Project kick-off: standard-size hobby servo

Our radio-control customers need a plain analog servo that turns rudders and steering in model boats, cars and aircraft. It has to drop into mounts they already own. We plan 100,000 a year, and the factory cost should stay under 4 euros.

**Performance at 6 V**
- 0.59 N m at stall, and 0.2 N m working in short on-and-off bursts.
- 60° in about 0.15 s, running free.
- The outermost pushrod hole is at least 14 mm from the axis. It carries 1.2 kg in work and a 36 N sideways pull at stall.
- At least 80° each way from neutral.

**Fit**
- Panel cut-out 41 x 20.5 mm. Four fixing points on 49.5 x 9.5 mm, with 4.5 mm holes for rubber grommets.
- No more than 64 mm long over the fixings, 30 mm deep below the panel face and 53 mm high overall, arm and screw included.
- Mass no more than 55 g.
- Output shaft with the standard 25-tooth spline, 5.9 mm across, so that customers' arms fit. Pushrod wire is 1.2 mm.

**Electrical**
- 4.8 to 6 V from the receiver, through a three-way socket at 2.54 mm pitch with the supply in the middle. The cable is at least 230 mm long, leaves low at the output end and will get tugged.
- A pulse every 20 ms, 600 to 2400 µs, with neutral at 1500 µs.

**Conditions**
- -20 to 60 °C, in a dry compartment. RoHS applies.

**What we can make**

We are a small-mechanism moulding and gear shop. Our finest gear hob is module 0.3. Assembly is by hand at simple bench nests, so parts should go in along straight lines.

## Design

**What the shaft has to do**

At half the stall torque and half the free speed the output gives its peak power: 0.295 N m x 3.5 rad/s, about 1 W. A small brushed motor does that. I pick a 16 x 17 mm can that runs at 16,500 rpm. It stalls at 3.6 mN m, or about 3.3 once the bridge and lead have limited the current to 1.1 A. If the train passes on 77%, the ratio must be 0.59 / (0.0033 x 0.77) = 232. With gear drag I expect 15,400 rpm at the motor, so the output turns at 66 rpm, or about 400°/s, and 60° takes 0.15 s. Torque and speed both land on the target with this one motor, and neither has much to spare.

The pushrod load is 1.2 kg x 9.81 x 16.3 mm = 0.19 N m with the outer hole at 16.3 mm. At stall that hole sees 0.59 / 0.0163 = 36 N.

**Packing 232:1 into a 20 mm width**

The cut-out leaves a body of 40 x 19.8 mm at the panel. Inside 1.3 mm walls I have 37.4 x 17.2 mm. The motor could lie down, but then it needs a crown gear, whose mesh depends on axial position, and moulded faces with 0.3 mm of end play don't hold that. So it stands upright at the far end, beside an 11 mm square position sensor under the output. Together they take 27 mm of the length. All gears are plain spurs on a deck above.

Three stages would need about 6.1:1 each. With a 10-tooth pinion at module 0.55, the last wheel would have 61 teeth and be about 35 mm across. Four stages fit: 9:50, 9:37, 8:28 and 10:29, with modules rising from 0.3 to 0.55 as the torque grows. The hob sets the first module. The largest wheel is 17.1 mm over its tips. It turns in a 17.7 mm room, which thins the side walls to 1.05 mm there.

The first and third gears turn separately on one 1.5 mm hardened pin, 11 mm from the output. The second gear's axis falls only 0.35 mm from the motor's, exactly where the motor pinion comes through the deck. I can't move it aside: its wheel has a 7.7 mm radius in a half-width of 8.6 mm. So a moulded hood bridges the pinion and carries the second pin, and the second gear has a hollow dome that drops over the hood.

The hood is flexible. I estimate that at stall it alone would let the mesh open by about 0.4 mm, so the top cover must hold the pin's upper end. Two round sockets would fight the spacing error between two mouldings. One socket is therefore round and locates the cover. The other is a slot, 1.7 x 1.53 mm, whose outer end backs the pin against the teeth's separating force.

**Teeth, shaft and bearings**

Cut metal gears would be stronger, but three compound gears and an output wheel hobbed one at a time don't suit a 4 euro servo. At 100,000 a year I mould them and hob only the brass motor pinion. The last mesh carries 0.59 N m / 7.98 mm = 74 N. That calls for glass-filled nylon in the third and output gears. The first gear is plain nylon and the second acetal, since their finer teeth carry less and gain from ductility. In the last mesh I estimate 74 MPa at the root, notch included, against about 78 for damp material at 60 °C. That is thin, as is the second gear's estimated 41 of 45 MPa, and both go on the test list.

The output runs in two sintered bronze bushings, 10 mm apart between centres. Ball bearings would cost more and gain little at 66 rpm. The pushrod pulls up to 8.6 mm above the middle of the upper bushing, so that bushing sees 36 x 18.6 / 10 = 67 N, plus about 11 N from the teeth. Over 6 x 2.8 mm between its chamfers that is 4.6 MPa. The lower one can see 31 + 68 = 99 N, the teeth's separating force included. It is pressed into the output gear and turns on a hollow post of the deck, over at least 2 mm of length: 8.3 MPa at most, in slow bursts. The sensor's shaft passes up through the post, so side loads go round it.

At the spline's 5.3 mm root, with the screw hole inside, stall torque gives 21 MPa of shear. The 36 N pull, 6.1 mm above it, adds about 15 MPa of bending. The spline's notches and the horn screw's spreading force have yet to be worked out on top. The four-arm horn in the same glass-filled nylon lets the user choose a neutral angle in steps of 3.6°, because 25 teeth don't divide by four.

**Knowing the angle**

A magnetic sensor would avoid wear, but a 5 kΩ carbon potentiometer on the output costs less and feeds an analog controller directly. Its flatted shaft is gripped by three crush ribs, so the loop sees the output without play at that joint. It turns through 280°. Stops at ±100° keep the output away from the sensor's own ends. At stall the lug meets them at a mean radius of 5.5 mm: 0.59 / 0.0055 = 107 N, which braced ribs in the cover lead into the side walls.

One FR4 board lies under the motor and carries the controller, a full bridge, a thermal cut-out and a trimmer for neutral. Motor and potentiometer are soldered straight into it, so they need no wires of their own. The 260 mm flat lead is soldered through the board and gripped by a soft strain relief in the end wall. No wire crosses the moving joint.

**A case that opens on both sides of the deck**

Motor and sensor go in from below and gears from above, so a two-piece case would need a loose deck as a third piece anyway. I make the deck part of the middle case and add two covers. All three are black PA6-GF30. Four 2 x 32 mm screws run from the base through everything and form about 4 mm of full thread in the top cover. Snap hooks hold the potentiometer, and windows through the deck let their barbs come out of a straight-pull mould.

The pins are pressed into the deck first. The motor, with its pinion on, and the potentiometer follow from below, each keyed to enter one way round. With the case on a nest, the first, second, output and third gears go on in that order, because each large wheel covers part of an earlier one. Grease and the top cover follow. Then the board is soldered from below, neutral is trimmed, and the strain relief and bottom cover go on. A foam cushion in the base pushes the motor up onto its seat. The horn goes on last. For service the same four screws free both covers once the horn is off, but the motor and potentiometer have to be unsoldered.

**Against the memo**

- Stall torque 0.59 N m: reached by calculation; to be tested, with the second gear and the last mesh hot.
- Working torque and payload: met on torque, 0.2 of the 0.59 N m at stall, in bursts only. Their heat is to be tested with the cut-out, as below.
- Speed: 0.15 s for 60° by calculation; to be tested.
- Travel: stops at ±100°. I expect about 90° by command; to be tested on the first board.
- Outer hole: met, 16.3 mm for at least 14. The 1.3 mm holes take the wire. The 36 N pull isn't shown to hold until the spline's root is worked out.
- Cut-out: met by the body, which is largest at the lower seam, 40.4 x 20.2 mm. The lead's soft boot stands out 4 mm, so that end goes through first, tilted; to be tested in a thick panel.
- Fixing pattern 49.5 x 9.5 mm, grommet holes 4.5 mm and 25-tooth spline 5.9 mm across: met.
- Length 57.6 of 64 mm, depth 26.6 of 30 mm, height 47.4 of 53 mm to the top of the horn screw: met.
- Mass: met, 48 of 55 g.
- Socket and 260 mm cable, for at least 230: met. The supply range and resistance to tugging are to be tested.
- Pulse and neutral: to be tested. The controller is an old type, so its pin functions and timing need confirming.
- Temperature range: to be tested.
- RoHS: lead-free solder and bought parts ordered to it. The leaded brass relies on exemption 6(c). The controller's declaration is outstanding.
- Cost: not costed; moulds, bought parts and labour must be added up against the 4 euros before release. Moulded gears, bronze bushings, the carbon potentiometer and straight-pull moulds serve it; the thermal cut-out adds to it.
- Assembly: met, every part goes in straight from above or below.

One weak spot I can't accept until it is tested: the motor's protection from heat. Holding 0.2 N m draws stall current about a third of the time, 1.1 A x 6 V / 3 = 2.2 W, and within minutes that overheats the motor. A jammed rudder draws the full 6.6 W, which could burn someone or start a fire. So a self-resetting thermal cut-out lies under the board, right below the motor's can and in series with the motor. I choose one that opens at 85 °C, 25 above the hottest compartment. The stall torque has no margin, so the cut-out may have 10 mΩ at most: 1.1 A x 0.01 Ω = 0.011 V, or 0.2% of the supply. The board lies between it and the can, and the winding gets hotter than both. Before release it must therefore be proven at 60 °C to open soon enough in a stall and in a long hold at 0.2 N m, but not in the working bursts, and to close again afterwards.

The stops stay open too. They don't bear a run into them at full speed, so the lug and the 1.4 mm ribs must be strengthened. Nor is it shown that they bear a stall: the stress that 107 N causes at their roots has to be worked out.

The other weak spots I accept. I estimate 1.6° of play at the horn. With every tolerance at its limit, the third stage's contact ratio is barely above 1. The case isn't sealed.

design.py (build123d, millimetres) builds the pieces and their assembly, and ends with product, the parts list, where each made piece names the folder of its shop programs. Its other words: bodies: what moves as one, the first standing still; joins: how the copies of a body hold; joints: a tree, each at 0 in the pose drawn; stops: copies that meet at the end of a range; couples: gears, screws, belts and cables; cables: drawn only; order: each copy with the way it comes from, and how far; show: about six seconds of the product at work; yearly: how many are made in a year; spec: the ratings, loads, sizes and flows of such a product; drives: what moves each axis; tools: tool points with their payload; tolerances: datums, sizes and fits that matter, by piece. Part 1 of 2:

FILE: design.py
"""Analog standard-size servo: three-piece case, four spur stages, potentiometer feedback, four-arm horn."""
from collections import namedtuple
from math import acos, atan2, cos, hypot, pi, radians, sin, tan

from build123d import *


# ---------------------------------------------------------------- case
# The three case pieces have their origin on the output axis, in the plane of the base.
CASE_L, CASE_W, CASE_R = 40, 19.8, 0.5      # at the tabs; for the standard 41 x 20.5 servo cut-out
CASE_X = -10                                # middle of the case
WALL, ROOF, FLOOR, DRAFT = 1.3, 1.1, 1.1, 0.6
SHUT_DRAFT = 3.5                            # where steel shuts on steel
Z_SEAM, Z_TAB, Z_SHOULDER, Z_PAD = 5.2, 26.6, 35.4, 37.5
FLARE = (Z_TAB - Z_SEAM) * tan(radians(DRAFT))
EDGE_R, BLEND = 0.25, 0.3
LIP_H, LIP_INSET, LIP_PLAY, LIP_END, LIP_LEAD = 0.6, 0.68, 0.05, 5.2, 8       # stepped lips at both seams, with a lead-in angle
LIP_BREAK = 5                               # gaps in the upper lips round the output wheel

TAB_SPAN, TAB_T, TAB_R = 57.6, 2.4, 1.8
MOUNT_PITCH, MOUNT_D = (49.5, 9.5), 4.5     # standard servo hole pattern, for rubber grommets
NOTCH_W, NOTCH_DEPTH, NOTCH_R = 7.4, 1.7, 2.5
RIB_T, RIB_H, RIB_L = 0.8, 1.8, 7.3

PAD_X, PAD_W, PAD_R, PAD_DRAFT, PAD_BLEND, RAMP_L = -26.3, 17.2, 9.65, 5, 2, 1.6
PAD_WALL, PAD_ROOM_R, Z_ROOF = 1, 8.2, 36.3
BOSS_D, BOSS_TOP_D, BOSS_STEP = 12, 9.6, 1
Z_BOSS = Z_PAD + 2 * BOSS_STEP
LABEL_X, LABEL_L, LABEL_W, LABEL_T, LABEL_R, LABEL_GAP = -17.6, 11, 15.4, 0.2, 0.25, 0.25

BASE_DRAFT, BASE_R, Z_TAPER, BASE_STEP = 14, 1, 2.9, 0.1
RELIEF, RELIEF_DEPTH, RELIEF_R, RELIEF_WALL = 5, 1.3, 2.6, 1

SCREW_INSET, POST_D, CLEAR_D, PILOT_D = 2.4, 4.2, 2.25, 1.7
CASE_SCREW_D, CASE_SCREW_L, CASE_HEAD_D, CASE_HEAD_H = 2, 32, 4.3, 1.2    # binding head
PILOT_LEAD, Z_PIN_MEET = 1.6, 16
SCREWS = [(CASE_X + i * (CASE_L / 2 - SCREW_INSET), j * (CASE_W / 2 - SCREW_INSET)) for i in (-1, 1) for j in (-1, 1)]

# ---------------------------------------------------------------- gear train, 232:1
# The shift is the pinion's; the wheel's follows from the centres. Tips are diameters, cut back to leave a land of a quarter module.
Stage = namedtuple("Stage", "module pinion wheel centres shift pinion_tip wheel_tip backlash")
STAGE_1 = Stage(0.3, 9, 50, 8.85, 0.35, 3.5, 15.4, 0.07)        # module 0.3 is the finest hob
STAGE_2 = Stage(0.4, 9, 37, 9.2, 0.35, 4.65, 15.35, 0.06)
STAGE_3 = Stage(0.5, 8, 28, STAGE_2.centres, 0.3, 5.3, 15, 0.06)
STAGE_4 = Stage(0.55, 10, 29, 11, 0.3, 7, 17.1, 0.05)
FACE_1, FACE_2, FACE_3, FACE_4 = 1.2, 1.7, 3.2, 5.8
PRESSURE_ANGLE, GEAR_GAP, END_PLAY = 20, 0.3, 0.3
ROOT_ROUND, ROOT_PLAY = 0.35, 0.22          # least height of the round between two teeth, and room under a tip, in modules
GATE_GAP = 0.5                              # room for the gates' marks under the first gear
GATES, WELL_D, WELL_DEPTH = 3, 1.8, 0.3     # each moulded gear has a ring of pin gates, sunk in wells where another gear passes
GATE_1_R, GATE_2_R, GATE_3_R, GATE_4_R = 2.9, 5, 2.7, 5.5
CENTRE_X = -STAGE_4.centres
SECOND_X = CENTRE_X - STAGE_2.centres
MOTOR_X = CENTRE_X - STAGE_1.centres

Z_UNDER, DECK_T = 20.5, 1.2                 # motor and potentiometer lie against the deck's underside
Z_DECK = Z_UNDER + DECK_T
Z_GEAR_1 = Z_DECK + GATE_GAP
Z_GEAR_2 = Z_GEAR_1 + FACE_1 + GEAR_GAP
Z_GEAR_3 = Z_GEAR_2 + FACE_2 + GEAR_GAP     # underside of the output gear too
Z_TRAIN = Z_GEAR_3 + FACE_4 + GEAR_GAP + FACE_3
HUB_3_DROP = 0.8                            # the third gear's hub is counterbored, for a deeper socket

PIN_D, CENTRE_PIN_L, SECOND_PIN_L, Z_PIN_TOP = 1.5, 15.8, 11.4, 36.4
PIN_SEAT_D, PIN_SOCKET_D, GEAR_BORE = 1.485, 1.53, 1.55     # a light press in the deck, a slip fit in the cover, a running fit in the gears
PIN_SLOT_L = 1.7                            # the second pin's socket is a slot, whose outer end takes the teeth's separating force
PIN_BOSS_D, LEAD_IN, LEAD_ANGLE = 3.4, 0.3, 30
HOOD_D, HOOD_LIP, Z_HOOD_IN, Z_HOOD, Z_HOOD_BOSS = 6.6, 0.6, 24.2, 25.2, 29       # the boss seats the second pin 4 deep
DROP_PLAY = 0.15                            # between the hood's boss and the first gear on its way down
DOME_D, DOME_WALL, HUB_2_D = 9.4, 1, 5.6
WEB_T, HUB_3_D, RIM_3_D, ROOM_3_D = 1.5, 6.6, 10.2, 15.6

BUSH_BORE, BUSH_D, BUSH_L, BUSH_CHAMFER = 6, 8, 3, 0.1  # sintered bronze, bore F7; too stiff for the plastic seat to close it
BUSH_PLAY, BUSH_PRESS = 0.06, 0.08          # over all tolerances: play 0.025 to 0.13, press 0.035 to 0.14
JOURNAL_D, COLLAR_D = BUSH_BORE - BUSH_PLAY, 6.6
Z_BUSH = 35.7                               # underside of the upper bushing
Z_POST = Z_GEAR_3 + BUSH_L - END_PLAY
POST_RIB_ANGLES, POST_RIB_T, POST_RIB_H = (45, 128, -128, -45), 1.1, 3.2
HUB_4_D, RIM_4_D, ROOM_4_D, SPOKES, SPOKE_T = 10, 12.1, 17.7, 6, 1.5
LUG_W, LUG_R, LUG_H, STOP_R, STOP_T = 2.4, 6.8, 3, 4.2, 1.4
BRACE_R, BRACE_L, BRACE_ANGLE, Z_STOP = 5.5, 4.3, 50, Z_GEAR_3 + FACE_4 + 2 * GEAR_GAP
TRAVEL = 100                                # to each stop; pulses of 600 to 2400 us give about 90 each way
SPLINE_D, SPLINE_ROOT_D, SPLINE_TEETH, SPLINE_L = 5.9, 5.3, 25, 4       # standard 25-tooth servo spline
SPLINE_GRIP = 0.02                          # the horn's socket is so much tighter all round
Z_SPLINE = 43.7                             # its tip

# ---------------------------------------------------------------- horn
HORN_T, Z_HORN_TOP, HUB_D, HUB_L = 2.6, 45.8, 8.6, 3.3
ARM_W, ARM_ROOT, TIP_R, CROTCH_R = 7.6, 7.5, 1.75, 1.3
HORN_HOLES, HOLE_FIRST, HOLE_PITCH, HOLE_D = 4, 7, 3.1, 1.3
REACH = HOLE_FIRST + (HORN_HOLES - 1) * HOLE_PITCH
RING_D, RING_H, GROOVE_DEPTH, SEAT_D, SEAT_DEPTH, HORN_BORE = 7.2, 0.3, 0.6, 6, 0.4, 2.8
HORN_TURN = 6 * 360 / SPLINE_TEETH          # six teeth round
HORN_SCREW_D, HORN_SCREW_L, HORN_PILOT_D, HORN_PILOT_L = 2.6, 8, 2.1, 7.6
FLANGE_D, FLANGE_T, HORN_HEAD_D, HORN_HEAD_H = 5.8, 0.7, 4.3, 2

# ---------------------------------------------------------------- motor, potentiometer, board, lead
MOTOR_D, MOTOR_L, MOTOR_R, MOTOR_BOSS_D, MOTOR_BOSS_L, SHAFT_D = 16, 17, 1, 4.6, 1.2, 1.5
MOTOR_SEAT_D, GUSSET = 4.62, 0.6
PEG_R, PEG_D, PEG_L, TERMINAL_R, LEG_D, LEG_PAST = 5.5, 1.4, 1, 5.2, 0.8, 0.6
PINION_L, Z_PINION = 2, 21.9
KNURL_D = 1.58                                          # the straight knurl on the shaft's end is drawn plain at its crests
PINION_BORE = SHAFT_D
POCKET_DEPTH, POCKET_PLAY, POCKET_RIB_T = 8, 0.05, 0.9
POT_W, POT_H, POT_NOSE_D, POT_NOSE_L, POT_LEG_Y, POT_LEG_PITCH = 11, 7, 4, 2, 4.5, 2.54
POT_SHAFT_D, POT_FLAT, Z_POT_TIP, POT_PLAY = 3, 0.7, 32.5, 0.05
PIP_X, PIP_D, PIP_L = 4.3, 1.2, 0.8                     # lets the potentiometer in one way round only
KEY_PLAY, KEY_GRIP, KEY_RIB_R, KEY_RIB_L, KEY_RIB_Y = 0.1, 0.05, 0.4, 2.4, 0.75
HOOK_W, HOOK_T, BARB, BARB_L, BLADE_T = 3, 0.9, 0.4, 1.8, 1
FENCE_T, FENCE_H, FENCE_LEAD = 1.3, 2.5, 5  # the fences lean back, as a lead-in
BARB_PLAY = 0.1                             # the barbs are square, so that a push on the shaft cannot spread them
BOARD_L, BOARD_W, BOARD_T, BOARD_NOTCH, BOARD_NOTCH_R = 35.6, 16.6, 1, (2.7, 3.4), 2
Z_BOARD = Z_UNDER - MOTOR_L - BOARD_T
Z_LEDGE = RELIEF_DEPTH + RELIEF_WALL
CUSHION_L, CUSHION_W, CUSHION_T, CUSHION_R = 6, 8, 2, 1         # foam, squeezed 30% under the board
BOARD_HOLE_D, BOSS_HOLE_D, WIRE_X, WIRE_Y, WIRE_PITCH = 1, 5, 1.3, 1.4, 1.75
MOTOR_LEGS = [(MOTOR_X, side * TERMINAL_R) for side in (1, -1)]
POT_LEGS = [(k * POT_LEG_PITCH, POT_LEG_Y) for k in (-1, 0, 1)]
WIRE_HOLES = [(WIRE_X, WIRE_Y + k * WIRE_PITCH) for k in (1, 0, -1)]
ZIP_X, ZIP_Y, ZIP_PITCH = -2.35, -3.3, 1.27             # the controller's 14-pin zig-zag body
ZIP_PINS = [(ZIP_X + (k - 6.5) * ZIP_PITCH, ZIP_Y + (ZIP_PITCH if k % 2 else -ZIP_PITCH)) for k in range(14)]
TRIMMER_X, TRIMMER_WELL, TRIMMER_WELL_DEPTH, JOINT_ROOM_D = -25, (4, 5), 0.3, 2
CUTOUT_X, CUTOUT_BODY, CUTOUT_TABS = MOTOR_X + 5.85, (3, 5, 1), (2, 11, 0.1)     # thermal cut-out, under the can and clear of the cushion
WIRE_D, Z_LEAD = 1.2, 5.2
LEAD_SLOT = (3 * WIRE_D - 0.1, WIRE_D - 0.2)            # tight on the wires
NECK_W, NECK_H, RELIEF_FLANGE, BOOT_L, BOOT_DRAFT = 5.8, 3.2, 0.6, 4, 10
WALL_X = CASE_X + CASE_L / 2 + FLARE
PLUG_L, PLUG_W, PLUG_T, PLUG_PITCH, CONTACT_W, CONTACT_L = 14, 7.9, 2.6, 2.54, 1.7, 9   # standard three-way servo plug
COIL_X, COIL_R, COIL_PITCH, COIL_TURNS = 60, 15, 1.4, 2         # the rest of the 260 mm lead lies coiled
PLUG_X = COIL_X + 10


# ---------------------------------------------------------------- shared sketches
def up(z):
    return Plane.XY.offset(z)


def down(z):
    return Plane((0, 0, z), x_dir=(1, 0, 0), z_dir=(0, 0, -1))


def polar(r, angle):
    return r * cos(angle), r * sin(angle)


def outline(inset=0.0, radius=CASE_R):
    """The plan of the case, drawn in by inset."""
    with BuildSketch() as plan:
        with Locations((CASE_X, 0)):
            RectangleRounded(CASE_L - 2 * inset, CASE_W - 2 * inset, radius)
    return plan.sketch


def corner_blocks(size, radius):
    """A square in each corner of the case, size in from both sides, with its inner corner rounded."""
    with BuildSketch() as blocks:
        with Locations((CASE_X, 0)), GridLocations(CASE_L, CASE_W, 2, 2):
            RectangleRounded(2 * size, 2 * size, radius)
    return blocks.sketch


def room(inset):
    """The plan inside the walls, which leaves a screw post in each corner."""
    with BuildSketch() as plan:
        add(outline(inset))
        add(corner_blocks(SCREW_INSET + POST_D / 2, POST_D / 2), mode=Mode.SUBTRACT)
        fillet([v for v in plan.vertices() if min(CASE_L / 2 - abs(v.X - CASE_X), CASE_W / 2 - abs(v.Y)) < inset + 0.1], 2 * BLEND)
    return plan.sketch


def lips(inset, gap=0.0):
    """Strips along the inner half of the walls, which stop short of the corner posts; gap breaks them on three sides of the output."""
    with BuildSketch() as strips:
        add(outline(inset + LIP_INSET))
        add(outline(inset + WALL), mode=Mode.SUBTRACT)
        add(corner_blocks(LIP_END, CASE_R), mode=Mode.SUBTRACT)
        if gap:
            Rectangle(gap, CASE_W, mode=Mode.SUBTRACT)
            Rectangle(CASE_W, gap, mode=Mode.SUBTRACT)
    return strips.sketch


def rebate(inset):
    """The room that the other piece's lips need."""
    with BuildSketch() as plan:
        add(outline(inset + LIP_INSET - LIP_PLAY))
        add(corner_blocks(SCREW_INSET + POST_D / 2 + EDGE_R, CASE_R), mode=Mode.SUBTRACT)
    return plan.sketch


def pad_plan(inset=0.0, start=PAD_X, radius=PAD_R):
    """The raised pad over the gears: straight, swelling to a circle round the shaft."""
    with BuildSketch() as plan:
        Rectangle(-start, PAD_W - 2 * inset, align=(Align.MAX, Align.CENTER))
        Circle(radius)
        fillet([v for v in plan.vertices() if start + 1 < v.X < 0 and abs(v.Y) > 1], PAD_BLEND)
    return plan.sketch


def involute(angle):
    return tan(angle) - angle


def gear(module, teeth, shift, tip, root, thinning=0.0, turn=0.0):
    """An involute spur gear between the radii of root and tip, with round roots and a tooth on +x, turned by a share of its pitch."""
    alpha, pitch = radians(PRESSURE_ANGLE), module * teeth / 2
    base = pitch * cos(alpha)
    start = max(base, root + ROOT_ROUND * module)

    def half(r):
        return (module * (pi / 2 + 2 * shift * tan(alpha)) - thinning) / (2 * pitch) + involute(alpha) - involute(acos(min(base / r, 1)))

    flank = [start, start + 0.4 * (tip - start), tip]
    with BuildSketch() as wheel:
        with BuildLine():
            for k in range(teeth):
                a, gap = 2 * pi * (k + turn) / teeth, 2 * pi / teeth
                for side in (-1, 1):
                    ThreePointArc([polar(r, a + side * half(r)) for r in flank])
                ThreePointArc([polar(tip, a + side * half(tip)) for side in (-1, 0, 1)])
                ThreePointArc(polar(start, a + half(start)), polar(root, a + gap / 2), polar(start, a + gap - half(start)))
        make_face()
    return wheel.sketch


def pinion(stage):
    root = stage.centres - stage.wheel_tip / 2 - ROOT_PLAY * stage.module
    return gear(stage.module, stage.pinion, stage.shift, stage.pinion_tip / 2, root)


def wheel(stage):
    """In mesh with its pinion, which lies on the x axis. The backlash comes off the wheel's teeth."""
    alpha, teeth = radians(PRESSURE_ANGLE), stage.pinion + stage.wheel
    working = acos(stage.module * teeth / 2 * cos(alpha) / stage.centres)
    shift = (involute(working) - involute(alpha)) * teeth / (2 * tan(alpha)) - stage.shift
    root = stage.centres - stage.pinion_tip / 2 - ROOT_PLAY * stage.module
    return gear(stage.module, stage.wheel, shift, stage.wheel_tip / 2, root, stage.backlash, 0 if stage.wheel % 2 else 0.5)


def gate_places(radius):
    """One gate lies on -x, where the output wheel meshes at neutral, so that no weld line does."""
    return [polar(radius, pi + 2 * pi * k / GATES) for k in range(GATES)]


def spline(play=0.0):
    with BuildSketch() as section:
        corners = [(SPLINE_ROOT_D, -0.4), (SPLINE_D, -0.1), (SPLINE_D, 0.1), (SPLINE_ROOT_D, 0.4)]
        Polygon([polar(d / 2 + play, 2 * pi * (k + t) / SPLINE_TEETH) for k in range(SPLINE_TEETH) for d, t in corners], align=None)
    return section.sketch


def flatted(play=0.0):
    """The potentiometer's shaft end."""
    with BuildSketch() as section:
        Circle(POT_SHAFT_D / 2 + play)
        with Locations((POT_SHAFT_D / 2 - POT_FLAT + play, 0)):
            Rectangle(POT_SHAFT_D, 2 * POT_SHAFT_D, align=(Align.MIN, Align.CENTER), mode=Mode.SUBTRACT)
    return section.sketch


def turned(points, x=0.0, y=0.0):
    """A solid of revolution from (radius, z) points, about the upright through x, y."""
    with BuildPart() as solid:
        with BuildSketch(Plane.XZ):
            Polygon(points, align=None)
        revolve(axis=Axis.Z)
    return solid.part.moved(Location((x, y, 0)))


def drafted(plan, start, end, angle=DRAFT, blend=0.0):
    """The plan extruded from z = start to z = end; its sides lean in on the way by the draft angle, and blend rounds the far edges."""
    neutral = up(start) if end > start else down(start)
    with BuildPart() as prisms:
        for face in plan.faces():
            with BuildPart() as prism:
                extrude(up(start) * face, abs(end - start), dir=neutral.z_dir)
                draft(prism.faces().filter_by(Plane.XY, reverse=True), neutral, angle)
                if blend:
                    fillet(prism.edges().group_by(Axis.Z)[-1 if end > start else 0], blend)
    return prisms.part


def boss(d, start, end, angle=DRAFT, x=0.0, y=0.0):
    """A round boss or hole, d across at z = start, which narrows toward z = end."""
    return turned([(0, start), (d / 2, start), (d / 2 - taper(abs(end - start), angle), end), (0, end)], x, y)


def notch_plan():
    """Where the strain relief passes the end wall."""
    with BuildSketch() as plan:
        with Locations((WALL_X, 0)):
            Rectangle(4 * WALL, NECK_W + 0.1)
    return plan.sketch


def taper(length, angle=DRAFT):
    return length * tan(radians(angle))


def pin_hole(d, mouth, floor, x):
    """A blind hole for a gear pin, with its lead-in."""
    r, lead = d / 2, mouth + (LEAD_IN if floor > mouth else -LEAD_IN)
    return turned([(0, mouth), (r + 0.6 * LEAD_IN, mouth), (r, lead), (r, floor), (0, floor)], x)


def pin_slot(mouth, floor, x):
    """A blind slot for the upper end of a gear pin, with its lead-in: its outer end lies close round the pin at x, and it is free toward the centre pin."""
    with BuildSketch() as plan:
        with Locations((x + (PIN_SLOT_L - PIN_SOCKET_D) / 2, 0)):
            SlotOverall(PIN_SLOT_L, PIN_SOCKET_D)
    with BuildPart() as slot:
        extrude(up(mouth) * plan.sketch, floor - mouth)
        add(drafted(plan.sketch, mouth + LEAD_IN, mouth, -LEAD_ANGLE))
    return slot.part


def hook_window(side):
    """The opening through the deck above a hook's barb; its floor is the barb's catching face."""
    with BuildSketch() as slot:
        with Locations((0, side * (POT_W / 2 - BLADE_T / 2))):
            Rectangle(HOOK_W + BARB, BLADE_T)
    return drafted(slot.sketch, Z_UNDER - POT_H - BARB_PLAY, Z_DECK, -SHUT_DRAFT)


def pinion_well(more=0.0):
    """The motor's seat in the deck and the room under the hood."""
    r, seat = MOTOR_SEAT_D / 2 + more, Z_UNDER + MOTOR_BOSS_L
    return turned([(0, Z_UNDER), (r + LEAD_IN, Z_UNDER), (r, Z_UNDER + LEAD_IN), (r, seat), (r - taper(Z_HOOD_IN - seat, SHUT_DRAFT), Z_HOOD_IN), (0, Z_HOOD_IN)], MOTOR_X)


def joint_room():
    """The scallop in a ledge of the bottom cover that clears the solder joint of the controller's pin 13."""
    return boss(JOINT_ROOM_D, Z_LEDGE, FLOOR, BASE_DRAFT, *ZIP_PINS[12])


# ---------------------------------------------------------------- case
def make_top_cover():
    with BuildSketch() as tabs:
        with Locations((CASE_X, 0)):
            RectangleRounded(TAB_SPAN, CASE_W, TAB_R)
            with PolarLocations(TAB_SPAN / 2, 2):
                Polygon((-NOTCH_DEPTH, 0), (0, -NOTCH_W / 2), (0, NOTCH_W / 2), align=None, mode=Mode.SUBTRACT)
        fillet([v for v in tabs.vertices() if abs(v.Y) < NOTCH_W / 2 + 0.1], NOTCH_R)
    with BuildSketch() as recess:
        with Locations((LABEL_X, 0)):
            RectangleRounded(LABEL_L + 2 * LABEL_GAP, LABEL_W + 2 * LABEL_GAP, LABEL_R)
    with BuildSketch() as stops:
        middle = LUG_W / 2 - taper(Z_ROOF - Z_GEAR_3 - FACE_4) + STOP_T / 2
        with Locations(Rotation(0, 0, TRAVEL)):
            with Locations((STOP_R, middle)):
                Rectangle(CASE_W / 2 - EDGE_R - STOP_R, STOP_T, align=(Align.MIN, Align.CENTER))
            with Locations(Location((BRACE_R, middle), BRACE_ANGLE)):
                Rectangle(BRACE_L, STOP_T, align=(Align.MIN, Align.CENTER))
        mirror(about=Plane.XZ)
    ceiling = Z_SHOULDER - ROOF

    with BuildPart() as cover:
        add(drafted(outline(), Z_TAB, Z_SHOULDER))
        fillet(cover.edges().group_by(Axis.Z)[-1], EDGE_R)

        # mounting tabs, each with a notch, two holes and a rib with a rounded crest
        add(drafted(tabs.sketch, Z_TAB, Z_TAB + TAB_T))
        with Locations((CASE_X, 0)), GridLocations(*MOUNT_PITCH, 2, 2):
            add(boss(MOUNT_D, Z_TAB, Z_TAB + TAB_T, -DRAFT), mode=Mode.SUBTRACT)
        with BuildPart() as ribs:
            with BuildSketch(Plane.XZ), Locations((CASE_X, Z_TAB + TAB_T)):
                root, toe = CASE_L / 2 - EDGE_R, CASE_L / 2 + RIB_L
                Polygon((-toe, -TAB_T / 2), (toe, -TAB_T / 2), (toe, 0), (root, RIB_H), (-root, RIB_H), (-toe, 0), align=None)
            extrude(amount=RIB_T / 2, both=True)
            fillet([e for e in ribs.edges() if e.length > RIB_L and e.center().Z > Z_TAB + TAB_T], EDGE_R)

        # raised pad with its ramp, the label's recess and the stepped shaft boss
        with BuildPart() as pad:
            add(drafted(pad_plan(), Z_SHOULDER, Z_PAD, PAD_DRAFT))
            with BuildSketch(Plane.XZ):
                Polygon((PAD_X, Z_SHOULDER), (PAD_X + RAMP_L, Z_PAD), (PAD_X, Z_PAD), align=None)
            extrude(amount=PAD_W, both=True, mode=Mode.SUBTRACT)
            fillet(pad.edges().group_by(Axis.Z)[-1] + [e for e in pad.edges() if PAD_X + 0.1 < e.center().X < PAD_X + RAMP_L - 0.1], EDGE_R)
        add(drafted(recess.sketch, Z_PAD, Z_PAD - LABEL_T, PAD_DRAFT), mode=Mode.SUBTRACT)
        for z, d in ((Z_PAD, BOSS_D), (Z_PAD + BOSS_STEP, BOSS_TOP_D)):
            add(boss(d, z, z + BOSS_STEP, 2))
            fillet(cover.edges().group_by(Axis.Z)[-1], EDGE_R)
        envelope = cover.part

        # gear room, widened round the third and the output wheel, rebate and screw pilots
        add(drafted(room(WALL), Z_TAB, ceiling, blend=BLEND), mode=Mode.SUBTRACT)
        add(drafted(pad_plan(PAD_WALL, PAD_X + RAMP_L + ROOF / 2, PAD_ROOM_R), ceiling - 2 * BLEND, Z_ROOF, 2, BLEND), mode=Mode.SUBTRACT)
        add(boss(ROOM_3_D, ceiling - 2 * BLEND, Z_SHOULDER, x=CENTRE_X), mode=Mode.SUBTRACT)
        add(boss(ROOM_4_D, Z_TAB, Z_STOP), mode=Mode.SUBTRACT)
        add(drafted(rebate(0), Z_TAB, Z_TAB + LIP_H + END_PLAY / 2), mode=Mode.SUBTRACT)
        with Locations(SCREWS):
            add(boss(CLEAR_D, Z_TAB, Z_TAB + PILOT_LEAD, 2), mode=Mode.SUBTRACT)
            add(boss(PILOT_D, Z_TAB + PILOT_LEAD, ceiling), mode=Mode.SUBTRACT)

        # a round socket on the centre pin locates the cover, and a slot backs the second pin on the three sides that its teeth push to
        socket, slot, floor = Z_TRAIN - HUB_3_DROP + END_PLAY, Z_TRAIN + END_PLAY, Z_PIN_TOP + END_PLAY
        for x, mouth in ((CENTRE_X, socket), (SECOND_X, slot)):
            add(boss(PIN_BOSS_D, mouth, Z_ROOF, -2, x))
        add(pin_hole(PIN_SOCKET_D, socket, floor, CENTRE_X), mode=Mode.SUBTRACT)
        add(pin_slot(slot, floor, SECOND_X), mode=Mode.SUBTRACT)

        # two braced ribs that stop the output gear's lug; they run into the side walls
        with BuildPart():
            add(drafted(stops.sketch, Z_ROOF, Z_STOP))
            add(envelope, mode=Mode.INTERSECT)

        # seat of the upper bushing
        seat, hole = (BUSH_D - BUSH_PRESS) / 2, BUSH_BORE / 2 + LEAD_IN
        add(turned([(0, Z_ROOF), (seat + LEAD_IN / 2, Z_ROOF), (seat, Z_ROOF + LEAD_IN), (seat, Z_BUSH + BUSH_L), (hole, Z_BUSH + BUSH_L),
                    (hole + 0.05, Z_BOSS), (0, Z_BOSS)]), mode=Mode.SUBTRACT)
    return cover.part


def make_middle_case():
    can, pot, foot = MOTOR_D / 2 + POCKET_PLAY, POT_W / 2 + POT_PLAY, Z_UNDER - POT_H
    with BuildSketch() as pocket:
        with Locations((MOTOR_X + can, 0)):
            Rectangle(POCKET_RIB_T + 0.2, CASE_W - WALL, align=(Align.MIN, Align.CENTER))
        with Locations((MOTOR_X, 0)), PolarLocations(can, 3, 90, 270):
            Rectangle(CASE_W / 2 - can - WALL / 2, POCKET_RIB_T, align=(Align.MIN, Align.CENTER))
    with BuildSketch() as hood:
        with Locations((MOTOR_X, 0)):
            Circle(HOOD_D / 2)
        with Locations((MOTOR_X + HOOD_LIP, 0)):
            Rectangle(HOOD_D, HOOD_D, align=(Align.MIN, Align.CENTER), mode=Mode.SUBTRACT)
    with BuildSketch() as hood_boss:
        with Locations((SECOND_X, 0)):
            Circle(PIN_BOSS_D / 2)
        with Locations((CENTRE_X, 0)):
            Rectangle(STAGE_1.wheel_tip + 2 * DROP_PLAY, HOOD_D, mode=Mode.SUBTRACT)
    with BuildSketch() as fences:
        with PolarLocations(pot, 2):
            Rectangle(FENCE_T, POT_W / 2, align=(Align.MIN, Align.CENTER))
    with BuildSketch() as post_ribs:
        with Locations([Rotation(0, 0, angle) for angle in POST_RIB_ANGLES]):
            Rectangle(CASE_W, POST_RIB_T, align=(Align.MIN, Align.CENTER))
        add(outline(WALL - BLEND), mode=Mode.INTERSECT)
        add(corner_blocks(SCREW_INSET + POST_D / 2 - BLEND, POST_D / 2 - BLEND), mode=Mode.SUBTRACT)
    with BuildSketch() as thrust_pads:
        with Locations([Rotation(0, 0, angle) for angle in POST_RIB_ANGLES]):
            Rectangle(BUSH_D / 2 - LEAD_IN, POST_RIB_T - 0.2, align=(Align.MIN, Align.CENTER))
    with BuildSketch() as hook_width:
        Rectangle(HOOK_W, CASE_W)

    with BuildPart() as case:
        add(drafted(outline(-FLARE, CASE_R + FLARE), Z_SEAM, Z_TAB))

        # motor room below the deck, gear tray above it, lips, rebate and screw holes
        add(drafted(room(WALL - FLARE), Z_SEAM, Z_UNDER, blend=BLEND), mode=Mode.SUBTRACT)
        add(drafted(room(WALL), Z_TAB, Z_DECK, blend=BLEND), mode=Mode.SUBTRACT)
        add(boss(ROOM_4_D, Z_TAB, Z_GEAR_3 - END_PLAY), mode=Mode.SUBTRACT)
        add(drafted(lips(0, LIP_BREAK), Z_TAB, Z_TAB + LIP_H, LIP_LEAD))
        add(drafted(rebate(-FLARE), Z_SEAM, Z_SEAM + LIP_H + END_PLAY / 2), mode=Mode.SUBTRACT)
        with Locations(SCREWS):
            for z in (Z_SEAM, Z_TAB):
                add(boss(CLEAR_D - 0.1, Z_PIN_MEET, z, -DRAFT), mode=Mode.SUBTRACT)

        # upper half of the strain relief's notch
        add(drafted(notch_plan(), Z_SEAM, Z_LEAD + NECK_H / 2, 1), mode=Mode.SUBTRACT)

        # motor pocket: a partition and three ribs round the can, and a peg that lets it in one way round only
        add(drafted(pocket.sketch, Z_UNDER, Z_UNDER - POCKET_DEPTH))
        add(boss(PEG_D, Z_UNDER, Z_UNDER - PEG_L, 10, MOTOR_X - PEG_R))

        # hood over the motor pinion, open toward the first gear; it carries the second pin, on a boss whose flat lets that gear drop straight in
        add(drafted(hood.sketch, Z_DECK, Z_HOOD, 2))
        add(drafted(hood_boss.sketch, Z_HOOD_IN, Z_HOOD_BOSS))
        add(pinion_well(), mode=Mode.SUBTRACT)
        add(pin_hole(PIN_SEAT_D, Z_HOOD_BOSS, Z_PIN_TOP - SECOND_PIN_L, SECOND_X), mode=Mode.SUBTRACT)

        # seat of the centre pin; the first gear runs on its top, and a gusset over the can's rounded edge backs its floor
        add(boss(PIN_BOSS_D, Z_DECK, Z_GEAR_1, 2, CENTRE_X))
        with BuildPart():
            add(boss(PIN_BOSS_D, Z_UNDER, Z_UNDER - GUSSET, 2, CENTRE_X))
            add(boss(2 * (can + 0.1), Z_UNDER - GUSSET, Z_UNDER, 45, MOTOR_X), mode=Mode.SUBTRACT)
        add(pin_hole(PIN_SEAT_D, Z_GEAR_1, Z_PIN_TOP - CENTRE_PIN_L, CENTRE_X), mode=Mode.SUBTRACT)

        # hollow post that the lower bushing runs on, with four ribs to the walls; the potentiometer's nose centres in it
        r, top, bore = JOURNAL_D / 2, Z_POST, POT_NOSE_D / 2 + POT_PLAY / 2
        add(turned([(0, Z_DECK), (r + taper(Z_GEAR_3 - Z_DECK), Z_DECK), (r, Z_GEAR_3), (r, top - LEAD_IN), (r - LEAD_IN / 2, top), (0, top)]))
        add(drafted(post_ribs.sketch, Z_DECK - BLEND, Z_DECK + POST_RIB_H))
        add(drafted(thrust_pads.sketch, Z_DECK + POST_RIB_H, Z_GEAR_3))
        add(turned([(0, Z_UNDER), (bore + LEAD_IN, Z_UNDER), (bore, Z_UNDER + LEAD_IN), (bore - taper(top - Z_UNDER), top), (0, top)]), mode=Mode.SUBTRACT)

        # two fences, a hole for its pip and two snap hooks for the potentiometer
        add(drafted(fences.sketch, Z_UNDER, Z_UNDER - FENCE_H, FENCE_LEAD))
        add(boss(PIP_D + 2 * POT_PLAY, Z_UNDER, Z_DECK, x=PIP_X), mode=Mode.SUBTRACT)
        for side in (-1, 1):
            with BuildPart():
                with BuildSketch(Plane.YZ):
                    Polygon([(side * y, z) for y, z in ((pot, Z_UNDER), (pot + HOOK_T + taper(POT_H, SHUT_DRAFT + DRAFT), Z_UNDER), (pot + HOOK_T, foot - BARB_L),
                                                        (pot + BARB, foot - BARB_L), (pot - BARB, foot - BARB_L / 3), (pot - BARB, foot), (pot, foot + BARB))], align=None)
                extrude(amount=HOOK_W, both=True)
                add(drafted(hook_width.sketch, Z_UNDER, foot - BARB_L), mode=Mode.INTERSECT)
            add(hook_window(side), mode=Mode.SUBTRACT)
    return case.part


def make_bottom_cover():
    rim = BASE_STEP - FLARE
    knee = rim + taper(Z_SEAM - Z_TAPER, 1)
    with BuildSketch() as sump:
        add(outline(knee + WALL))
        add(corner_blocks(RELIEF + RELIEF_WALL, RELIEF_R + RELIEF_WALL), mode=Mode.SUBTRACT)
    with BuildSketch() as well:
        with Locations((TRIMMER_X, 0)):
            RectangleRounded(*TRIMMER_WELL, 2 * BLEND)

    with BuildPart() as cover:
        add(drafted(outline(rim, BASE_R), Z_SEAM, Z_TAPER, 1))
        add(drafted(outline(knee, BASE_R - knee + rim), Z_TAPER, 0, BASE_DRAFT))

        # corner reliefs for the screw heads
        add(drafted(corner_blocks(RELIEF, RELIEF_R), 0, RELIEF_DEPTH, 2), mode=Mode.SUBTRACT)

        # tray with a ledge in each corner that catches the board in a knock, lips and screw holes
        add(drafted(room(WALL - FLARE), Z_SEAM, Z_LEDGE, 1), mode=Mode.SUBTRACT)
        add(drafted(sump.sketch, Z_LEDGE, FLOOR, BASE_DRAFT, BLEND), mode=Mode.SUBTRACT)
        add(drafted(lips(-FLARE), Z_SEAM, Z_SEAM + LIP_H, LIP_LEAD))
        with Locations(SCREWS):
            add(boss(CLEAR_D, Z_SEAM, RELIEF_DEPTH), mode=Mode.SUBTRACT)

        # a well under the trimmer and a scallop beside the controller, so that only the bare board lands on the ledges
        add(drafted(well.sketch, FLOOR, FLOOR - TRIMMER_WELL_DEPTH, BASE_DRAFT), mode=Mode.SUBTRACT)
        add(joint_room(), mode=Mode.SUBTRACT)

        # lower half of the strain relief's notch
        add(drafted(notch_plan(), Z_SEAM + LIP_H, Z_LEAD - NECK_H / 2, 1), mode=Mode.SUBTRACT)
    return cover.part


def make_cushion():
    """Holds the motor up on its seat, whatever the case's heights add up to. It is drawn at its free thickness."""
    with BuildPart() as cushion:
        with BuildSketch():
            RectangleRounded(CUSHION_L, CUSHION_W, CUSHION_R)
        extrude(amount=CUSHION_T)
    return cushion.part


def make_label():
    with BuildPart() as label:
        with BuildSketch():
            RectangleRounded(LABEL_L, LABEL_W, LABEL_R)
        extrude(amount=LABEL_T)
    return label.part


# ---------------------------------------------------------------- gears and bearings
def gear_bore(bottom, top):
    r = GEAR_BORE / 2
    return turned([(0, bottom), (r + 0.1, bottom), (r, bottom + LEAD_IN), (r, top), (0, top)])


def make_motor_pinion():
    with BuildPart() as part:
        extrude(pinion(STAGE_1), PINION_L)
        Hole(PINION_BORE / 2)
    return part.part


def make_first_gear():
    height = Z_GEAR_3 - Z_GEAR_1
    with BuildPart() as part:
        extrude(wheel(STAGE_1), FACE_1)
        extrude(up(FACE_1) * pinion(STAGE_2), height - FACE_1)
        add(gear_bore(0, height), mode=Mode.SUBTRACT)
    return part.part


def make_second_gear():
    """Its hollow dome covers the hood and rests on the hood's boss."""
    ceiling, height, r = Z_HOOD_BOSS - Z_GEAR_2, Z_TRAIN - Z_GEAR_2, DOME_D / 2
    roof, hub = ceiling + DOME_WALL, height - FACE_3 - 2 * GEAR_GAP
    with BuildPart() as part:
        extrude(wheel(STAGE_2), FACE_2)
        add(turned([(0, FACE_2), (r, FACE_2), (r - 0.1, roof - 0.5), (r - 0.6, roof), (0, roof)]))
        add(boss(HUB_2_D, roof, hub, 1))
        extrude(up(hub) * pinion(STAGE_3), height - hub)
        add(turned([(0, 0), (r - DOME_WALL, 0), (r - DOME_WALL - 0.15, ceiling - 0.3), (r - DOME_WALL - 0.45, ceiling), (0, ceiling)]), mode=Mode.SUBTRACT)
        add(gear_bore(ceiling, height), mode=Mode.SUBTRACT)
        with Locations(gate_places(GATE_2_R)):
            add(boss(WELL_D, 0, WELL_DEPTH, 30), mode=Mode.SUBTRACT)
    return part.part


def make_third_gear():
    height = Z_TRAIN - Z_GEAR_3
    web = height - FACE_3 + WEB_T
    with BuildPart() as part:
        extrude(pinion(STAGE_4), height - FACE_3)
        extrude(up(height - FACE_3) * wheel(STAGE_3), FACE_3)
        add(turned([(HUB_3_D / 2, height), (HUB_3_D / 2 + 0.2, web), (RIM_3_D / 2 - 0.2, web), (RIM_3_D / 2, height)]), mode=Mode.SUBTRACT)
        add(boss(PIN_BOSS_D + 2 * GEAR_GAP, height, height - HUB_3_DROP, 2), mode=Mode.SUBTRACT)
        add(gear_bore(0, height), mode=Mode.SUBTRACT)
    return part.part


def make_output_gear():
    """Wheel, stop lug, journal and spline in one piece."""
    collar, tip = Z_BUSH - END_PLAY - Z_GEAR_3, Z_SPLINE - Z_GEAR_3
    r, pocket = JOURNAL_D / 2, Z_POT_TIP + 0.5 - Z_GEAR_3
    with BuildSketch() as lug:
        Rectangle(LUG_R, LUG_W, align=(Align.MIN, Align.CENTER))
    with BuildSketch() as hollows:
        Circle(RIM_4_D / 2)
        Circle(HUB_4_D / 2, mode=Mode.SUBTRACT)
        with PolarLocations(RIM_4_D / 2, SPOKES):
            Rectangle(RIM_4_D / 2, SPOKE_T, mode=Mode.SUBTRACT)

    with BuildPart() as part:
        extrude(wheel(STAGE_4), FACE_4)
        add(turned([(0, FACE_4), (COLLAR_D / 2 + taper(collar - FACE_4), FACE_4), (COLLAR_D / 2, collar), (r, collar), (r, collar + BUSH_L + END_PLAY),
                    (r - 0.01, tip - SPLINE_L), (0, tip - SPLINE_L)]))
        with BuildPart():
            extrude(up(tip - SPLINE_L) * spline(), SPLINE_L)
            add(turned([(r, tip - LEAD_IN - 0.1), (r, tip), (r - LEAD_IN - 0.1, tip)]), mode=Mode.SUBTRACT)
        add(drafted(lug.sketch, FACE_4, FACE_4 + LUG_H))

        # cored out from below between hub and rim, with spokes
        add(drafted(hollows.sketch, 0, BUSH_L, 1), mode=Mode.SUBTRACT)

        # seat of the lower bushing
        seat = (BUSH_D - BUSH_PRESS) / 2
        add(turned([(0, 0), (seat + LEAD_IN / 2, 0), (seat, LEAD_IN), (seat, BUSH_L), (POT_SHAFT_D / 2 + LEAD_IN, BUSH_L), (0, BUSH_L + POT_SHAFT_D / 2 + LEAD_IN)]), mode=Mode.SUBTRACT)

        # pocket for the potentiometer's shaft; three crush ribs grip its tip, so that the feedback has no play
        add(drafted(flatted(KEY_PLAY), pocket, BUSH_L, -DRAFT), mode=Mode.SUBTRACT)
        stand, start = POT_SHAFT_D / 2 + KEY_RIB_R - KEY_GRIP, pocket - KEY_RIB_L
        with Locations((-stand, 0), (stand - POT_FLAT, KEY_RIB_Y), (stand - POT_FLAT, -KEY_RIB_Y)):
            add(turned([(0, start), (KEY_RIB_R / 2, start), (KEY_RIB_R, start + 2 * LEAD_IN), (KEY_RIB_R, pocket), (0, pocket)]))

        # pilot for the horn screw
        pilot = HORN_PILOT_D / 2
        add(turned([(0, tip), (pilot + LEAD_IN, tip), (pilot + 0.03, tip - LEAD_IN), (pilot + 0.03 - taper(HORN_PILOT_L), tip - HORN_PILOT_L), (0, tip - HORN_PILOT_L)]), mode=Mode.SUBTRACT)
    return part.part


def make_bushing():
    with BuildPart() as part:
        Cylinder(BUSH_D / 2, BUSH_L, align=(Align.CENTER, Align.CENTER, Align.MIN))
        Hole(BUSH_BORE / 2)
        chamfer(part.edges().filter_by(GeomType.CIRCLE), BUSH_CHAMFER)
    return part.part


def make_pin(length):
    with BuildPart() as pin:
        Cylinder(PIN_D / 2, length, align=(Align.CENTER, Align.CENTER, Align.MIN))
        chamfer(pin.edges().filter_by(GeomType.CIRCLE), PIN_D / 10)
    return pin.part


def make_centre_pin():
    return make_pin(CENTRE_PIN_L)


def make_second_pin():
    return make_pin(SECOND_PIN_L)


# ---------------------------------------------------------------- horn
def make_horn():
    """z = 0 is the underside of the arms."""
    socket = Z_SPLINE - Z_HORN_TOP + HORN_T
    with BuildSketch() as arms:
        with BuildLine():
            run = hypot(REACH - ARM_ROOT, ARM_W / 2)
            touch = polar(TIP_R, atan2(ARM_W / 2, ARM_ROOT - REACH) - acos(TIP_R / run))
            for k in range(4):
                a, b, c, d, e, f, g = [Vector(p).rotate(Axis.Z, 90 * k) for p in (
                    (ARM_W / 2, -ARM_W / 2), (ARM_ROOT, -ARM_W / 2), (REACH + touch[0], -touch[1]), (REACH + TIP_R, 0),
                    (REACH + touch[0], touch[1]), (ARM_ROOT, ARM_W / 2), (ARM_W / 2, ARM_W / 2))]
                Polyline(a, b, c)
                ThreePointArc(c, d, e)
                Polyline(e, f, g)
        make_face()
        fillet([v for v in arms.vertices() if hypot(v.X, v.Y) < ARM_ROOT], CROTCH_R)
        fillet([v for v in arms.vertices() if ARM_ROOT < hypot(v.X, v.Y) < REACH], ARM_W)

    with BuildPart() as horn:
        add(drafted(arms.sketch, 0, HORN_T, 1))
        fillet(horn.edges().group_by(Axis.Z)[-1], EDGE_R)
        with PolarLocations(HOLE_FIRST + (HORN_HOLES - 1) * HOLE_PITCH / 2, 4), GridLocations(HOLE_PITCH, 0, HORN_HOLES, 1):
            Hole(HOLE_D / 2)

        # hub: a groove, a raised ring and the seat of the screw's flange above; the splined socket below
        floor, top, seat = HORN_T - GROOVE_DEPTH, HORN_T + RING_H, HORN_T - SEAT_DEPTH
        add(turned([(0, floor), (HUB_D / 2 - 0.05, floor), (HUB_D / 2, HORN_T), (0, HORN_T)]), mode=Mode.SUBTRACT)
        add(turned([(0, floor), (RING_D / 2, floor), (RING_D / 2 - 0.05, top), (SEAT_D / 2 + 0.05, top), (SEAT_D / 2, seat), (0, seat)]))
        add(boss(HUB_D, 0, -HUB_L, 1))
        fillet([e for e in horn.edges().filter_by(GeomType.CIRCLE) if abs(e.radius - HUB_D / 2) < 0.01 and abs(e.center().Z) < 0.01], 2 * BLEND)
        extrude(up(-HUB_L) * spline(-SPLINE_GRIP), HUB_L + socket, mode=Mode.SUBTRACT)
        add(turned([(0, -HUB_L), (SPLINE_D / 2 + 0.15, -HUB_L), (SPLINE_ROOT_D / 2 - 0.1, 0.5 - HUB_L), (0, 0.5 - HUB_L)]), mode=Mode.SUBTRACT)
        Hole(HORN_BORE / 2)
    return horn.part


# ---------------------------------------------------------------- screws
def make_screw(d, length, head_d, head_h, flange_d=0.0, flange_t=0.0):
    """A thread-forming screw with a cross recess; z = 0 is the face that bears."""
    with BuildPart() as screw:
        with BuildSketch(Plane.XZ):
            with BuildLine():
                rim = flange_t + (head_h - flange_t) * (0.15 if flange_d else 0.55)
                flange = [(flange_d / 2, 0), (flange_d / 2, flange_t - 0.1), (flange_d / 2 - 0.1, flange_t), (head_d / 2, flange_t)] if flange_d else [(head_d / 2, 0)]
                Polyline((head_d / 5, head_h), (0, head_h), (0, -length), (d / 4, -length), (d / 2, d / 2 - length), (d / 2, 0), *flange, (head_d / 2, rim))
                TangentArc((head_d / 5, head_h), (head_d / 2, rim), tangent=(1, -0.08))
            make_face()
        revolve(axis=Axis.Z)
        for plane in (Plane.XZ, Plane.YZ):
            with BuildSketch(plane):
                Polygon((-0.3 * head_d, head_h), (-d / 6, head_h - d / 2), (d / 6, head_h - d / 2), (0.3 * head_d, head_h), align=None)
            extrude(amount=d / 9, both=True, mode=Mode.SUBTRACT)
        add(turned([(0, head_h - d / 2), (d / 3, head_h), (0, head_h)]), mode=Mode.SUBTRACT)
    return screw.part


def make_case_screw():
    return make_screw(CASE_SCREW_D, CASE_SCREW_L, CASE_HEAD_D, CASE_HEAD_H)


def make_horn_screw():
    return make_screw(HORN_SCREW_D, HORN_SCREW_L, HORN_HEAD_D, HORN_HEAD_H, FLANGE_D, FLANGE_T)


# ---------------------------------------------------------------- electrics
def make_motor():
    """z = 0 is the front face of the can."""
    with BuildPart() as motor:
        Cylinder(MOTOR_D / 2, MOTOR_L, align=(Align.CENTER, Align.CENTER, Align.MAX))
        fillet(motor.edges().group_by(Axis.Z)[-1], MOTOR_R)
        with Locations((0, 0, -MOTOR_L / 2)):
            Cylinder(MOTOR_BOSS_D / 2, MOTOR_L + 2 * MOTOR_BOSS_L)
        Hole(SHAFT_D / 2 + 0.02, MOTOR_L)
        with Locations((-PEG_R, 0)):
            Hole(PEG_D / 2 + 0.05, 1.5 * PEG_L)
        with BuildSketch(down(-MOTOR_L)):
            with GridLocations(0, 2 * TERMINAL_R, 1, 2):
                Circle(LEG_D / 2)
        extrude(amount=BOARD_T + LEG_PAST)
    return motor.part


def make_motor_rotor():
    with BuildPart() as shaft:
        with BuildSketch(up(-MOTOR_L)):
            Circle(SHAFT_D / 2)
        extrude(amount=MOTOR_L + Z_PINION - Z_UNDER)
        with BuildSketch(up(Z_PINION - Z_UNDER)):
            Circle(KNURL_D / 2)
        extrude(amount=PINION_L)
        chamfer(shaft.edges().group_by(Axis.Z)[-1], 0.15)
    return shaft.part


def make_potentiometer():
    """z = 0 is the face that lies against the deck; three long legs reach down to the board."""
    with BuildPart() as pot:
        with BuildSketch(down(0)):
            RectangleRounded(POT_W, POT_W, 1)
        extrude(amount=POT_H)
        chamfer(pot.edges().group_by(Axis.Z)[-1], LEAD_IN)
        Cylinder(POT_NOSE_D / 2 - taper(POT_NOSE_L), POT_NOSE_L, align=(Align.CENTER, Align.CENTER, Align.MIN))
        Hole(POT_SHAFT_D / 2 + 0.02, POT_H - 1)
        with Locations((PIP_X, 0)):
            Cylinder(PIP_D / 2, PIP_L, align=(Align.CENTER, Align.CENTER, Align.MIN))
        with BuildSketch(up(Z_BOARD - LEG_PAST - Z_UNDER)):
            with Locations(POT_LEGS):
                Circle(LEG_D / 2)
        extrude(amount=Z_UNDER - POT_H - Z_BOARD + LEG_PAST)
    return pot.part


def make_potentiometer_shaft():
    flat = Z_GEAR_3 + BUSH_L - Z_UNDER
    with BuildPart() as shaft:
        with BuildSketch(up(1 - POT_H)):
            Circle(POT_SHAFT_D / 2)
        extrude(amount=POT_H - 1 + flat - LEAD_IN)
        extrude(up(flat - LEAD_IN) * flatted(), Z_POT_TIP - Z_UNDER - flat + LEAD_IN)
        chamfer(shaft.edges().group_by(Axis.Z)[-1], LEAD_IN)
    return shaft.part


def board_plan():
    with BuildSketch() as plan:
        with Locations((CASE_X, 0)):
            Rectangle(BOARD_L, BOARD_W)
            with GridLocations(BOARD_L, BOARD_W, 2, 2):
                RectangleRounded(2 * BOARD_NOTCH[0], 2 * BOARD_NOTCH[1], BOARD_NOTCH_R, mode=Mode.SUBTRACT)
        with Locations((MOTOR_X, 0)):
            Circle(BOSS_HOLE_D / 2, mode=Mode.SUBTRACT)
    return plan.sketch


def make_control_board():
    with BuildPart() as board:
        extrude(board_plan(), BOARD_T)
        with Locations(MOTOR_LEGS + POT_LEGS + WIRE_HOLES):
            Hole(BOARD_HOLE_D / 2)
    return board.part


def make_thermal_cutout():
    """z = 0 is the face that lies against the board's underside."""
    with BuildPart() as cutout:
        for size in (CUTOUT_BODY, CUTOUT_TABS):
            Box(*size, align=(Align.CENTER, Align.CENTER, Align.MAX))
    return cutout.part


def make_strain_relief():
    """The lead runs along z; z = 0 is the outside of the case wall."""
    neck = WALL + 0.05
    with BuildSketch() as flange:
        RectangleRounded(NECK_W + 2 * RELIEF_FLANGE, NECK_H + 2 * RELIEF_FLANGE, 1)
    with BuildPart() as relief:
        add(drafted(flange.sketch, 0, BOOT_L, BOOT_DRAFT))
        with BuildSketch(down(0)):
            RectangleRounded(NECK_W, NECK_H, EDGE_R)
        extrude(amount=neck)
        extrude(down(-neck) * flange.sketch, 1)
        with BuildSketch():
            SlotOverall(*LEAD_SLOT)
        extrude(amount=BOOT_L, both=True, mode=Mode.SUBTRACT)
    return relief.part


def make_plug():
    """The wires enter at x = 0, the receiver's pins at the other end."""
    with BuildPart() as plug:
        Box(PLUG_L, PLUG_W, PLUG_T, align=(Align.MIN, Align.CENTER, Align.CENTER))
        chamfer(plug.edges().filter_by(Axis.X).group_by(Axis.Z)[-1], 0.5)
        with GridLocations(0, PLUG_PITCH, 1, 3):
            Box(PLUG_L - 1, CONTACT_W, CONTACT_W, align=(Align.MIN, Align.CENTER, Align.CENTER), mode=Mode.SUBTRACT)
            Box(PLUG_L, 1, 1, align=(Align.MIN, Align.CENTER, Align.CENTER), mode=Mode.SUBTRACT)
            with Locations((PLUG_L - 5, 0, 0)):
                Box(3, 1.3, PLUG_T, align=(Align.CENTER, Align.CENTER, Align.MIN), mode=Mode.SUBTRACT)
    return plug.part


def make_plug_contact():
    with BuildPart() as contact:
        Box(CONTACT_L, CONTACT_W, CONTACT_W, align=(Align.MAX, Align.CENTER, Align.CENTER))
        Box(CONTACT_L - 3, 0.64, 0.64, align=(Align.MAX, Align.CENTER, Align.CENTER), mode=Mode.SUBTRACT)
    return contact.part

def coil(turns, lane):
    """A point of the coiled lead, and its heading there; lane 1 is the outer wire."""
    a, r = 2 * pi * turns, COIL_R + lane * WIRE_D
    return (COIL_X + r * sin(a), r * cos(a) - COIL_R, PLUG_T / 2 + COIL_PITCH * (COIL_TURNS - turns)), (cos(a), -sin(a), 0)


def lead_wire(lane, colour):
    """One wire from its hole in the board, through the strain relief, to its contact in the plug."""
    y, along = lane * WIRE_D, (1, 0, 0)
    way = [((WIRE_X, WIRE_Y + lane * WIRE_PITCH, Z_BOARD + BOARD_T), (1, 0, 1)), ((WALL_X - 2.5, y, Z_LEAD), along), ((WALL_X + BOOT_L, y, Z_LEAD), along),
           ((17, y - 0.3, Z_LEAD - 0.3), along), ((26, y, Z_LEAD + 1), along), ((42, y, Z_LEAD + 1), along),
           *[coil(k / 8, lane) for k in range(8 * COIL_TURNS + 1)],
           *[((x, lane * PLUG_PITCH, PLUG_T / 2), along) for x in (PLUG_X, PLUG_X + PLUG_L - 1 - CONTACT_L)]]
    return {"d": WIRE_D, "finish": colour + " plastic", "through": [["case", list(at), list(heading)] for at, heading in way]}


def hinge(name, x, **more):
    return {"name": name, "type": "hinge", "on": "case", "moves": name, "at": [x, 0, Z_TAB], "axis": [0, 0, 1], **more}


def mesh(follows, drive, stage, between):
    return {"follows": follows, "drive": drive, "ratio": -stage.wheel / stage.pinion, "between": between}


def forms_thread(d, pitch, length):
    return [{"male": True, "d": d, "pitch": -pitch, "from": [0, 0, 0], "to": [0, 0, -length]}]


MOTOR = "brushed DC motor 16 x 17, 6 V, 16500 rpm, 3.6 mN m and 1.2 A at stall, knurled shaft"
POT = "rotary potentiometer 5 kOhm linear, 11 mm, 280 degrees, flatted shaft"
PLUG = "servo lead with DC power and signal plug, 6 V 3 A, 3-way socket, 2.54 mm pitch"
CASE_SCREWS = [f"Case screw-{k}" for k in range(1, 5)]
CONTACTS = [f"Plug contact-{k}" for k in range(1, 4)]
PIN_FIT, BUSH_FIT, POSITION = [-0.03, 0.035], [-0.045, 0.045], 0.12
ABOVE, BELOW = [0, 0, 1], [0, 0, -1]
TOOL_POINT = [*polar(REACH, radians(HORN_TURN - 90)), Z_HORN_TOP]

product = {
    "name": "Analog standard-size hobby servo",
    "yearly": 100000,
    "pieces": {
        "Top cover": {"folder": "top_cover", "material": "PA6-GF30", "finish": "#2e2e30 plastic"},
        "Middle case": {"folder": "middle_case", "material": "PA6-GF30", "finish": "#2e2e30 plastic"},
        "Bottom cover": {"folder": "bottom_cover", "material": "PA6-GF30", "finish": "#2e2e30 plastic"},
        "Label": {"folder": "label", "material": "PET", "finish": "#c4a86c plastic"},
        "Motor pinion": {"folder": "motor_pinion", "material": "brass C360", "finish": "brass"},
        # All teeth and pins are greased. Root stress at stall against the damp material's strength at 60 C: first gear 25 of 30 MPa and second 41 of 45,
        # both ductile; third and output gear 46 of 78, or 74 with the root's notch.
        "First gear": {"folder": "first_gear", "material": "PA6", "finish": "white plastic"},
        "Second gear": {"folder": "second_gear", "material": "acetal (POM)", "finish": "white plastic"},
        "Third gear": {"folder": "third_gear", "material": "PA6-GF30", "finish": "#efece0 plastic"},
        "Output gear": {"folder": "output_gear", "material": "PA6-GF30", "finish": "#efece0 plastic"},
        "Horn": {"folder": "horn", "material": "PA6-GF30", "finish": "#333133 plastic"},
        "Strain relief": {"folder": "strain_relief", "material": "TPE", "finish": "black rubber"},
        "Cushion": {"folder": "cushion", "material": "foam", "finish": "black rubber"},
        "Control board": {"folder": "control_board", "material": "FR4", "finish": "green plastic"},
        # Bought parts, their platings and the wires' insulation are ordered to RoHS; the brass pieces fall under its exemption 6(c).
        "Bushing": {"bought": f"oil-filled sintered bronze plain bush {BUSH_BORE} x {BUSH_D} x {BUSH_L}", "material": "sintered bronze", "finish": "bronze"},
        "Centre pin": {"bought": f"hardened ground pin {PIN_D} x {CENTRE_PIN_L}", "material": "bearing steel 100Cr6", "finish": "steel"},
        "Second pin": {"bought": f"hardened ground pin {PIN_D} x {SECOND_PIN_L}", "material": "bearing steel 100Cr6", "finish": "steel"},
        "Case screw": {"bought": "thread-forming binding head screw 2 x 32, cross recess", "material": "steel", "finish": "blackened steel",
                       "threads": forms_thread(CASE_SCREW_D, 0.6, CASE_SCREW_L)},
        "Horn screw": {"bought": "thread-forming flanged pan head screw 2.6 x 8, cross recess", "material": "steel", "finish": "nickel",
                       "threads": forms_thread(HORN_SCREW_D, 0.9, HORN_SCREW_L)},
        "Motor": {"bought": MOTOR, "material": "steel", "finish": "zinc steel", "grams": 16.5},
        "Motor rotor": {"bought": MOTOR, "material": "steel", "finish": "steel", "grams": 0.3},
        "Potentiometer": {"bought": POT, "finish": "#1c2a44 plastic", "grams": 2},
        "Potentiometer shaft": {"bought": POT, "material": "brass", "finish": "brass", "grams": 1},
        "Thermal cutout": {"bought": "self-resetting bimetal thermal cut-out with flat tabs, opens at 85 C, 10 mOhm at most, 5 x 3 x 1", "finish": "black plastic", "grams": 0.1},
        "Plug": {"bought": PLUG, "finish": "black plastic", "grams": 0.3},
        "Plug contact": {"bought": PLUG, "material": "brass", "finish": "brass", "grams": 0.1},
    },
    "bodies": {
        "case": ["Middle case-1"],
        "output": ["Output gear-1", "Bushing-2", "Potentiometer shaft-1", "Horn-1", "Horn screw-1"],
        "third gear": ["Third gear-1"],
        "second gear": ["Second gear-1"],
        "first gear": ["First gear-1"],
        "rotor": ["Motor rotor-1", "Motor pinion-1"],
    },
    "joins": [
        ["Motor pinion-1", "Motor rotor-1", "press"],
        ["Centre pin-1", "Middle case-1", "press"],
        ["Second pin-1", "Middle case-1", "press"],
        ["Horn-1", "Output gear-1", "press"],
        ["Bushing-1", "Top cover-1", "press"],
        ["Bushing-2", "Output gear-1", "press"],
        ["Potentiometer shaft-1", "Output gear-1", "press"],
        # Every solder joint is lead-free SAC305, with a no-clean flux.
        ["Motor-1", "Control board-1", "solder"],
        ["Potentiometer-1", "Control board-1", "solder"],
        ["Thermal cutout-1", "Control board-1", "solder"],
        ["Potentiometer-1", "Middle case-1", "snap"],
        # Label and cushion are self-adhesive
        ["Label-1", "Top cover-1", "glue"],
        ["Cushion-1", "Bottom cover-1", "glue"],
    ],
    "joints": [
        hinge("output", 0, range=[-TRAVEL, TRAVEL]),
        hinge("third gear", CENTRE_X),
        hinge("second gear", SECOND_X),
        hinge("first gear", CENTRE_X),
        hinge("rotor", MOTOR_X),
    ],
    "stops": [{"joint": "output", "at": side * TRAVEL, "between": ["Output gear-1", "Top cover-1"]} for side in (-1, 1)],
    "couples": [
        mesh("third gear", "output", STAGE_4, ["Third gear-1", "Output gear-1"]),
        mesh("second gear", "third gear", STAGE_3, ["Second gear-1", "Third gear-1"]),
        mesh("first gear", "second gear", STAGE_2, ["First gear-1", "Second gear-1"]),
        mesh("rotor", "first gear", STAGE_1, ["Motor pinion-1", "First gear-1"]),
    ],
    # At 6 V bridge and lead hold the stall current to 1.1 A: 3.3 mN m x 232 x 0.77 = 0.59 N m at the horn, after the losses of teeth and bushings.
    # A third of that is the working torque, in the on-and-off duty of a control surface. 15400 rpm / 232 gives 60 degrees in about 0.15 s.
    "drives": [{"joint": "output", "by": ["Motor-1", "Motor rotor-1"], "rated": 0.2, "peak": 0.59, "speed": 399, "brake": False}],
    # The payload is the working torque at the outer hole; the rest of the stall torque speeds it up.
    "tools": [{"on": "Horn-1", "at": TOOL_POINT, "payload_kg": 1.2}],
    # Supply: one rail of 4.8 to 6 V from the receiver, about 10 mA idle and 1.1 A at stall, on the red and black wires (26 AWG) to J1.
    # Command: a pulse of 600 to 2400 us every 20 ms on the white wire, to the controller U1; the trimmer RV2 sets neutral at 1500 us.
    # Motor: soldered into the board at M1, driven by the bridge Q1 to Q4, which lets it coast between pulses; its back voltage damps the loop.
    # Thermal cut-out: in series between the bridge and one terminal of the motor, on a wide track that also brings it the terminal's heat.
    # Potentiometer: soldered into the board at RV1, straight across U1's 2.5 V regulator, so that its resistance doesn't count; its wiper goes to U1.
    # The three wires are one flat lead, whose ends are soldered through the board at J1
    # There is no brake, fan or stop button: cutting the supply stops the motor.
    "cables": [lead_wire(1, "black"), lead_wire(0, "red"), lead_wire(-1, "white")],
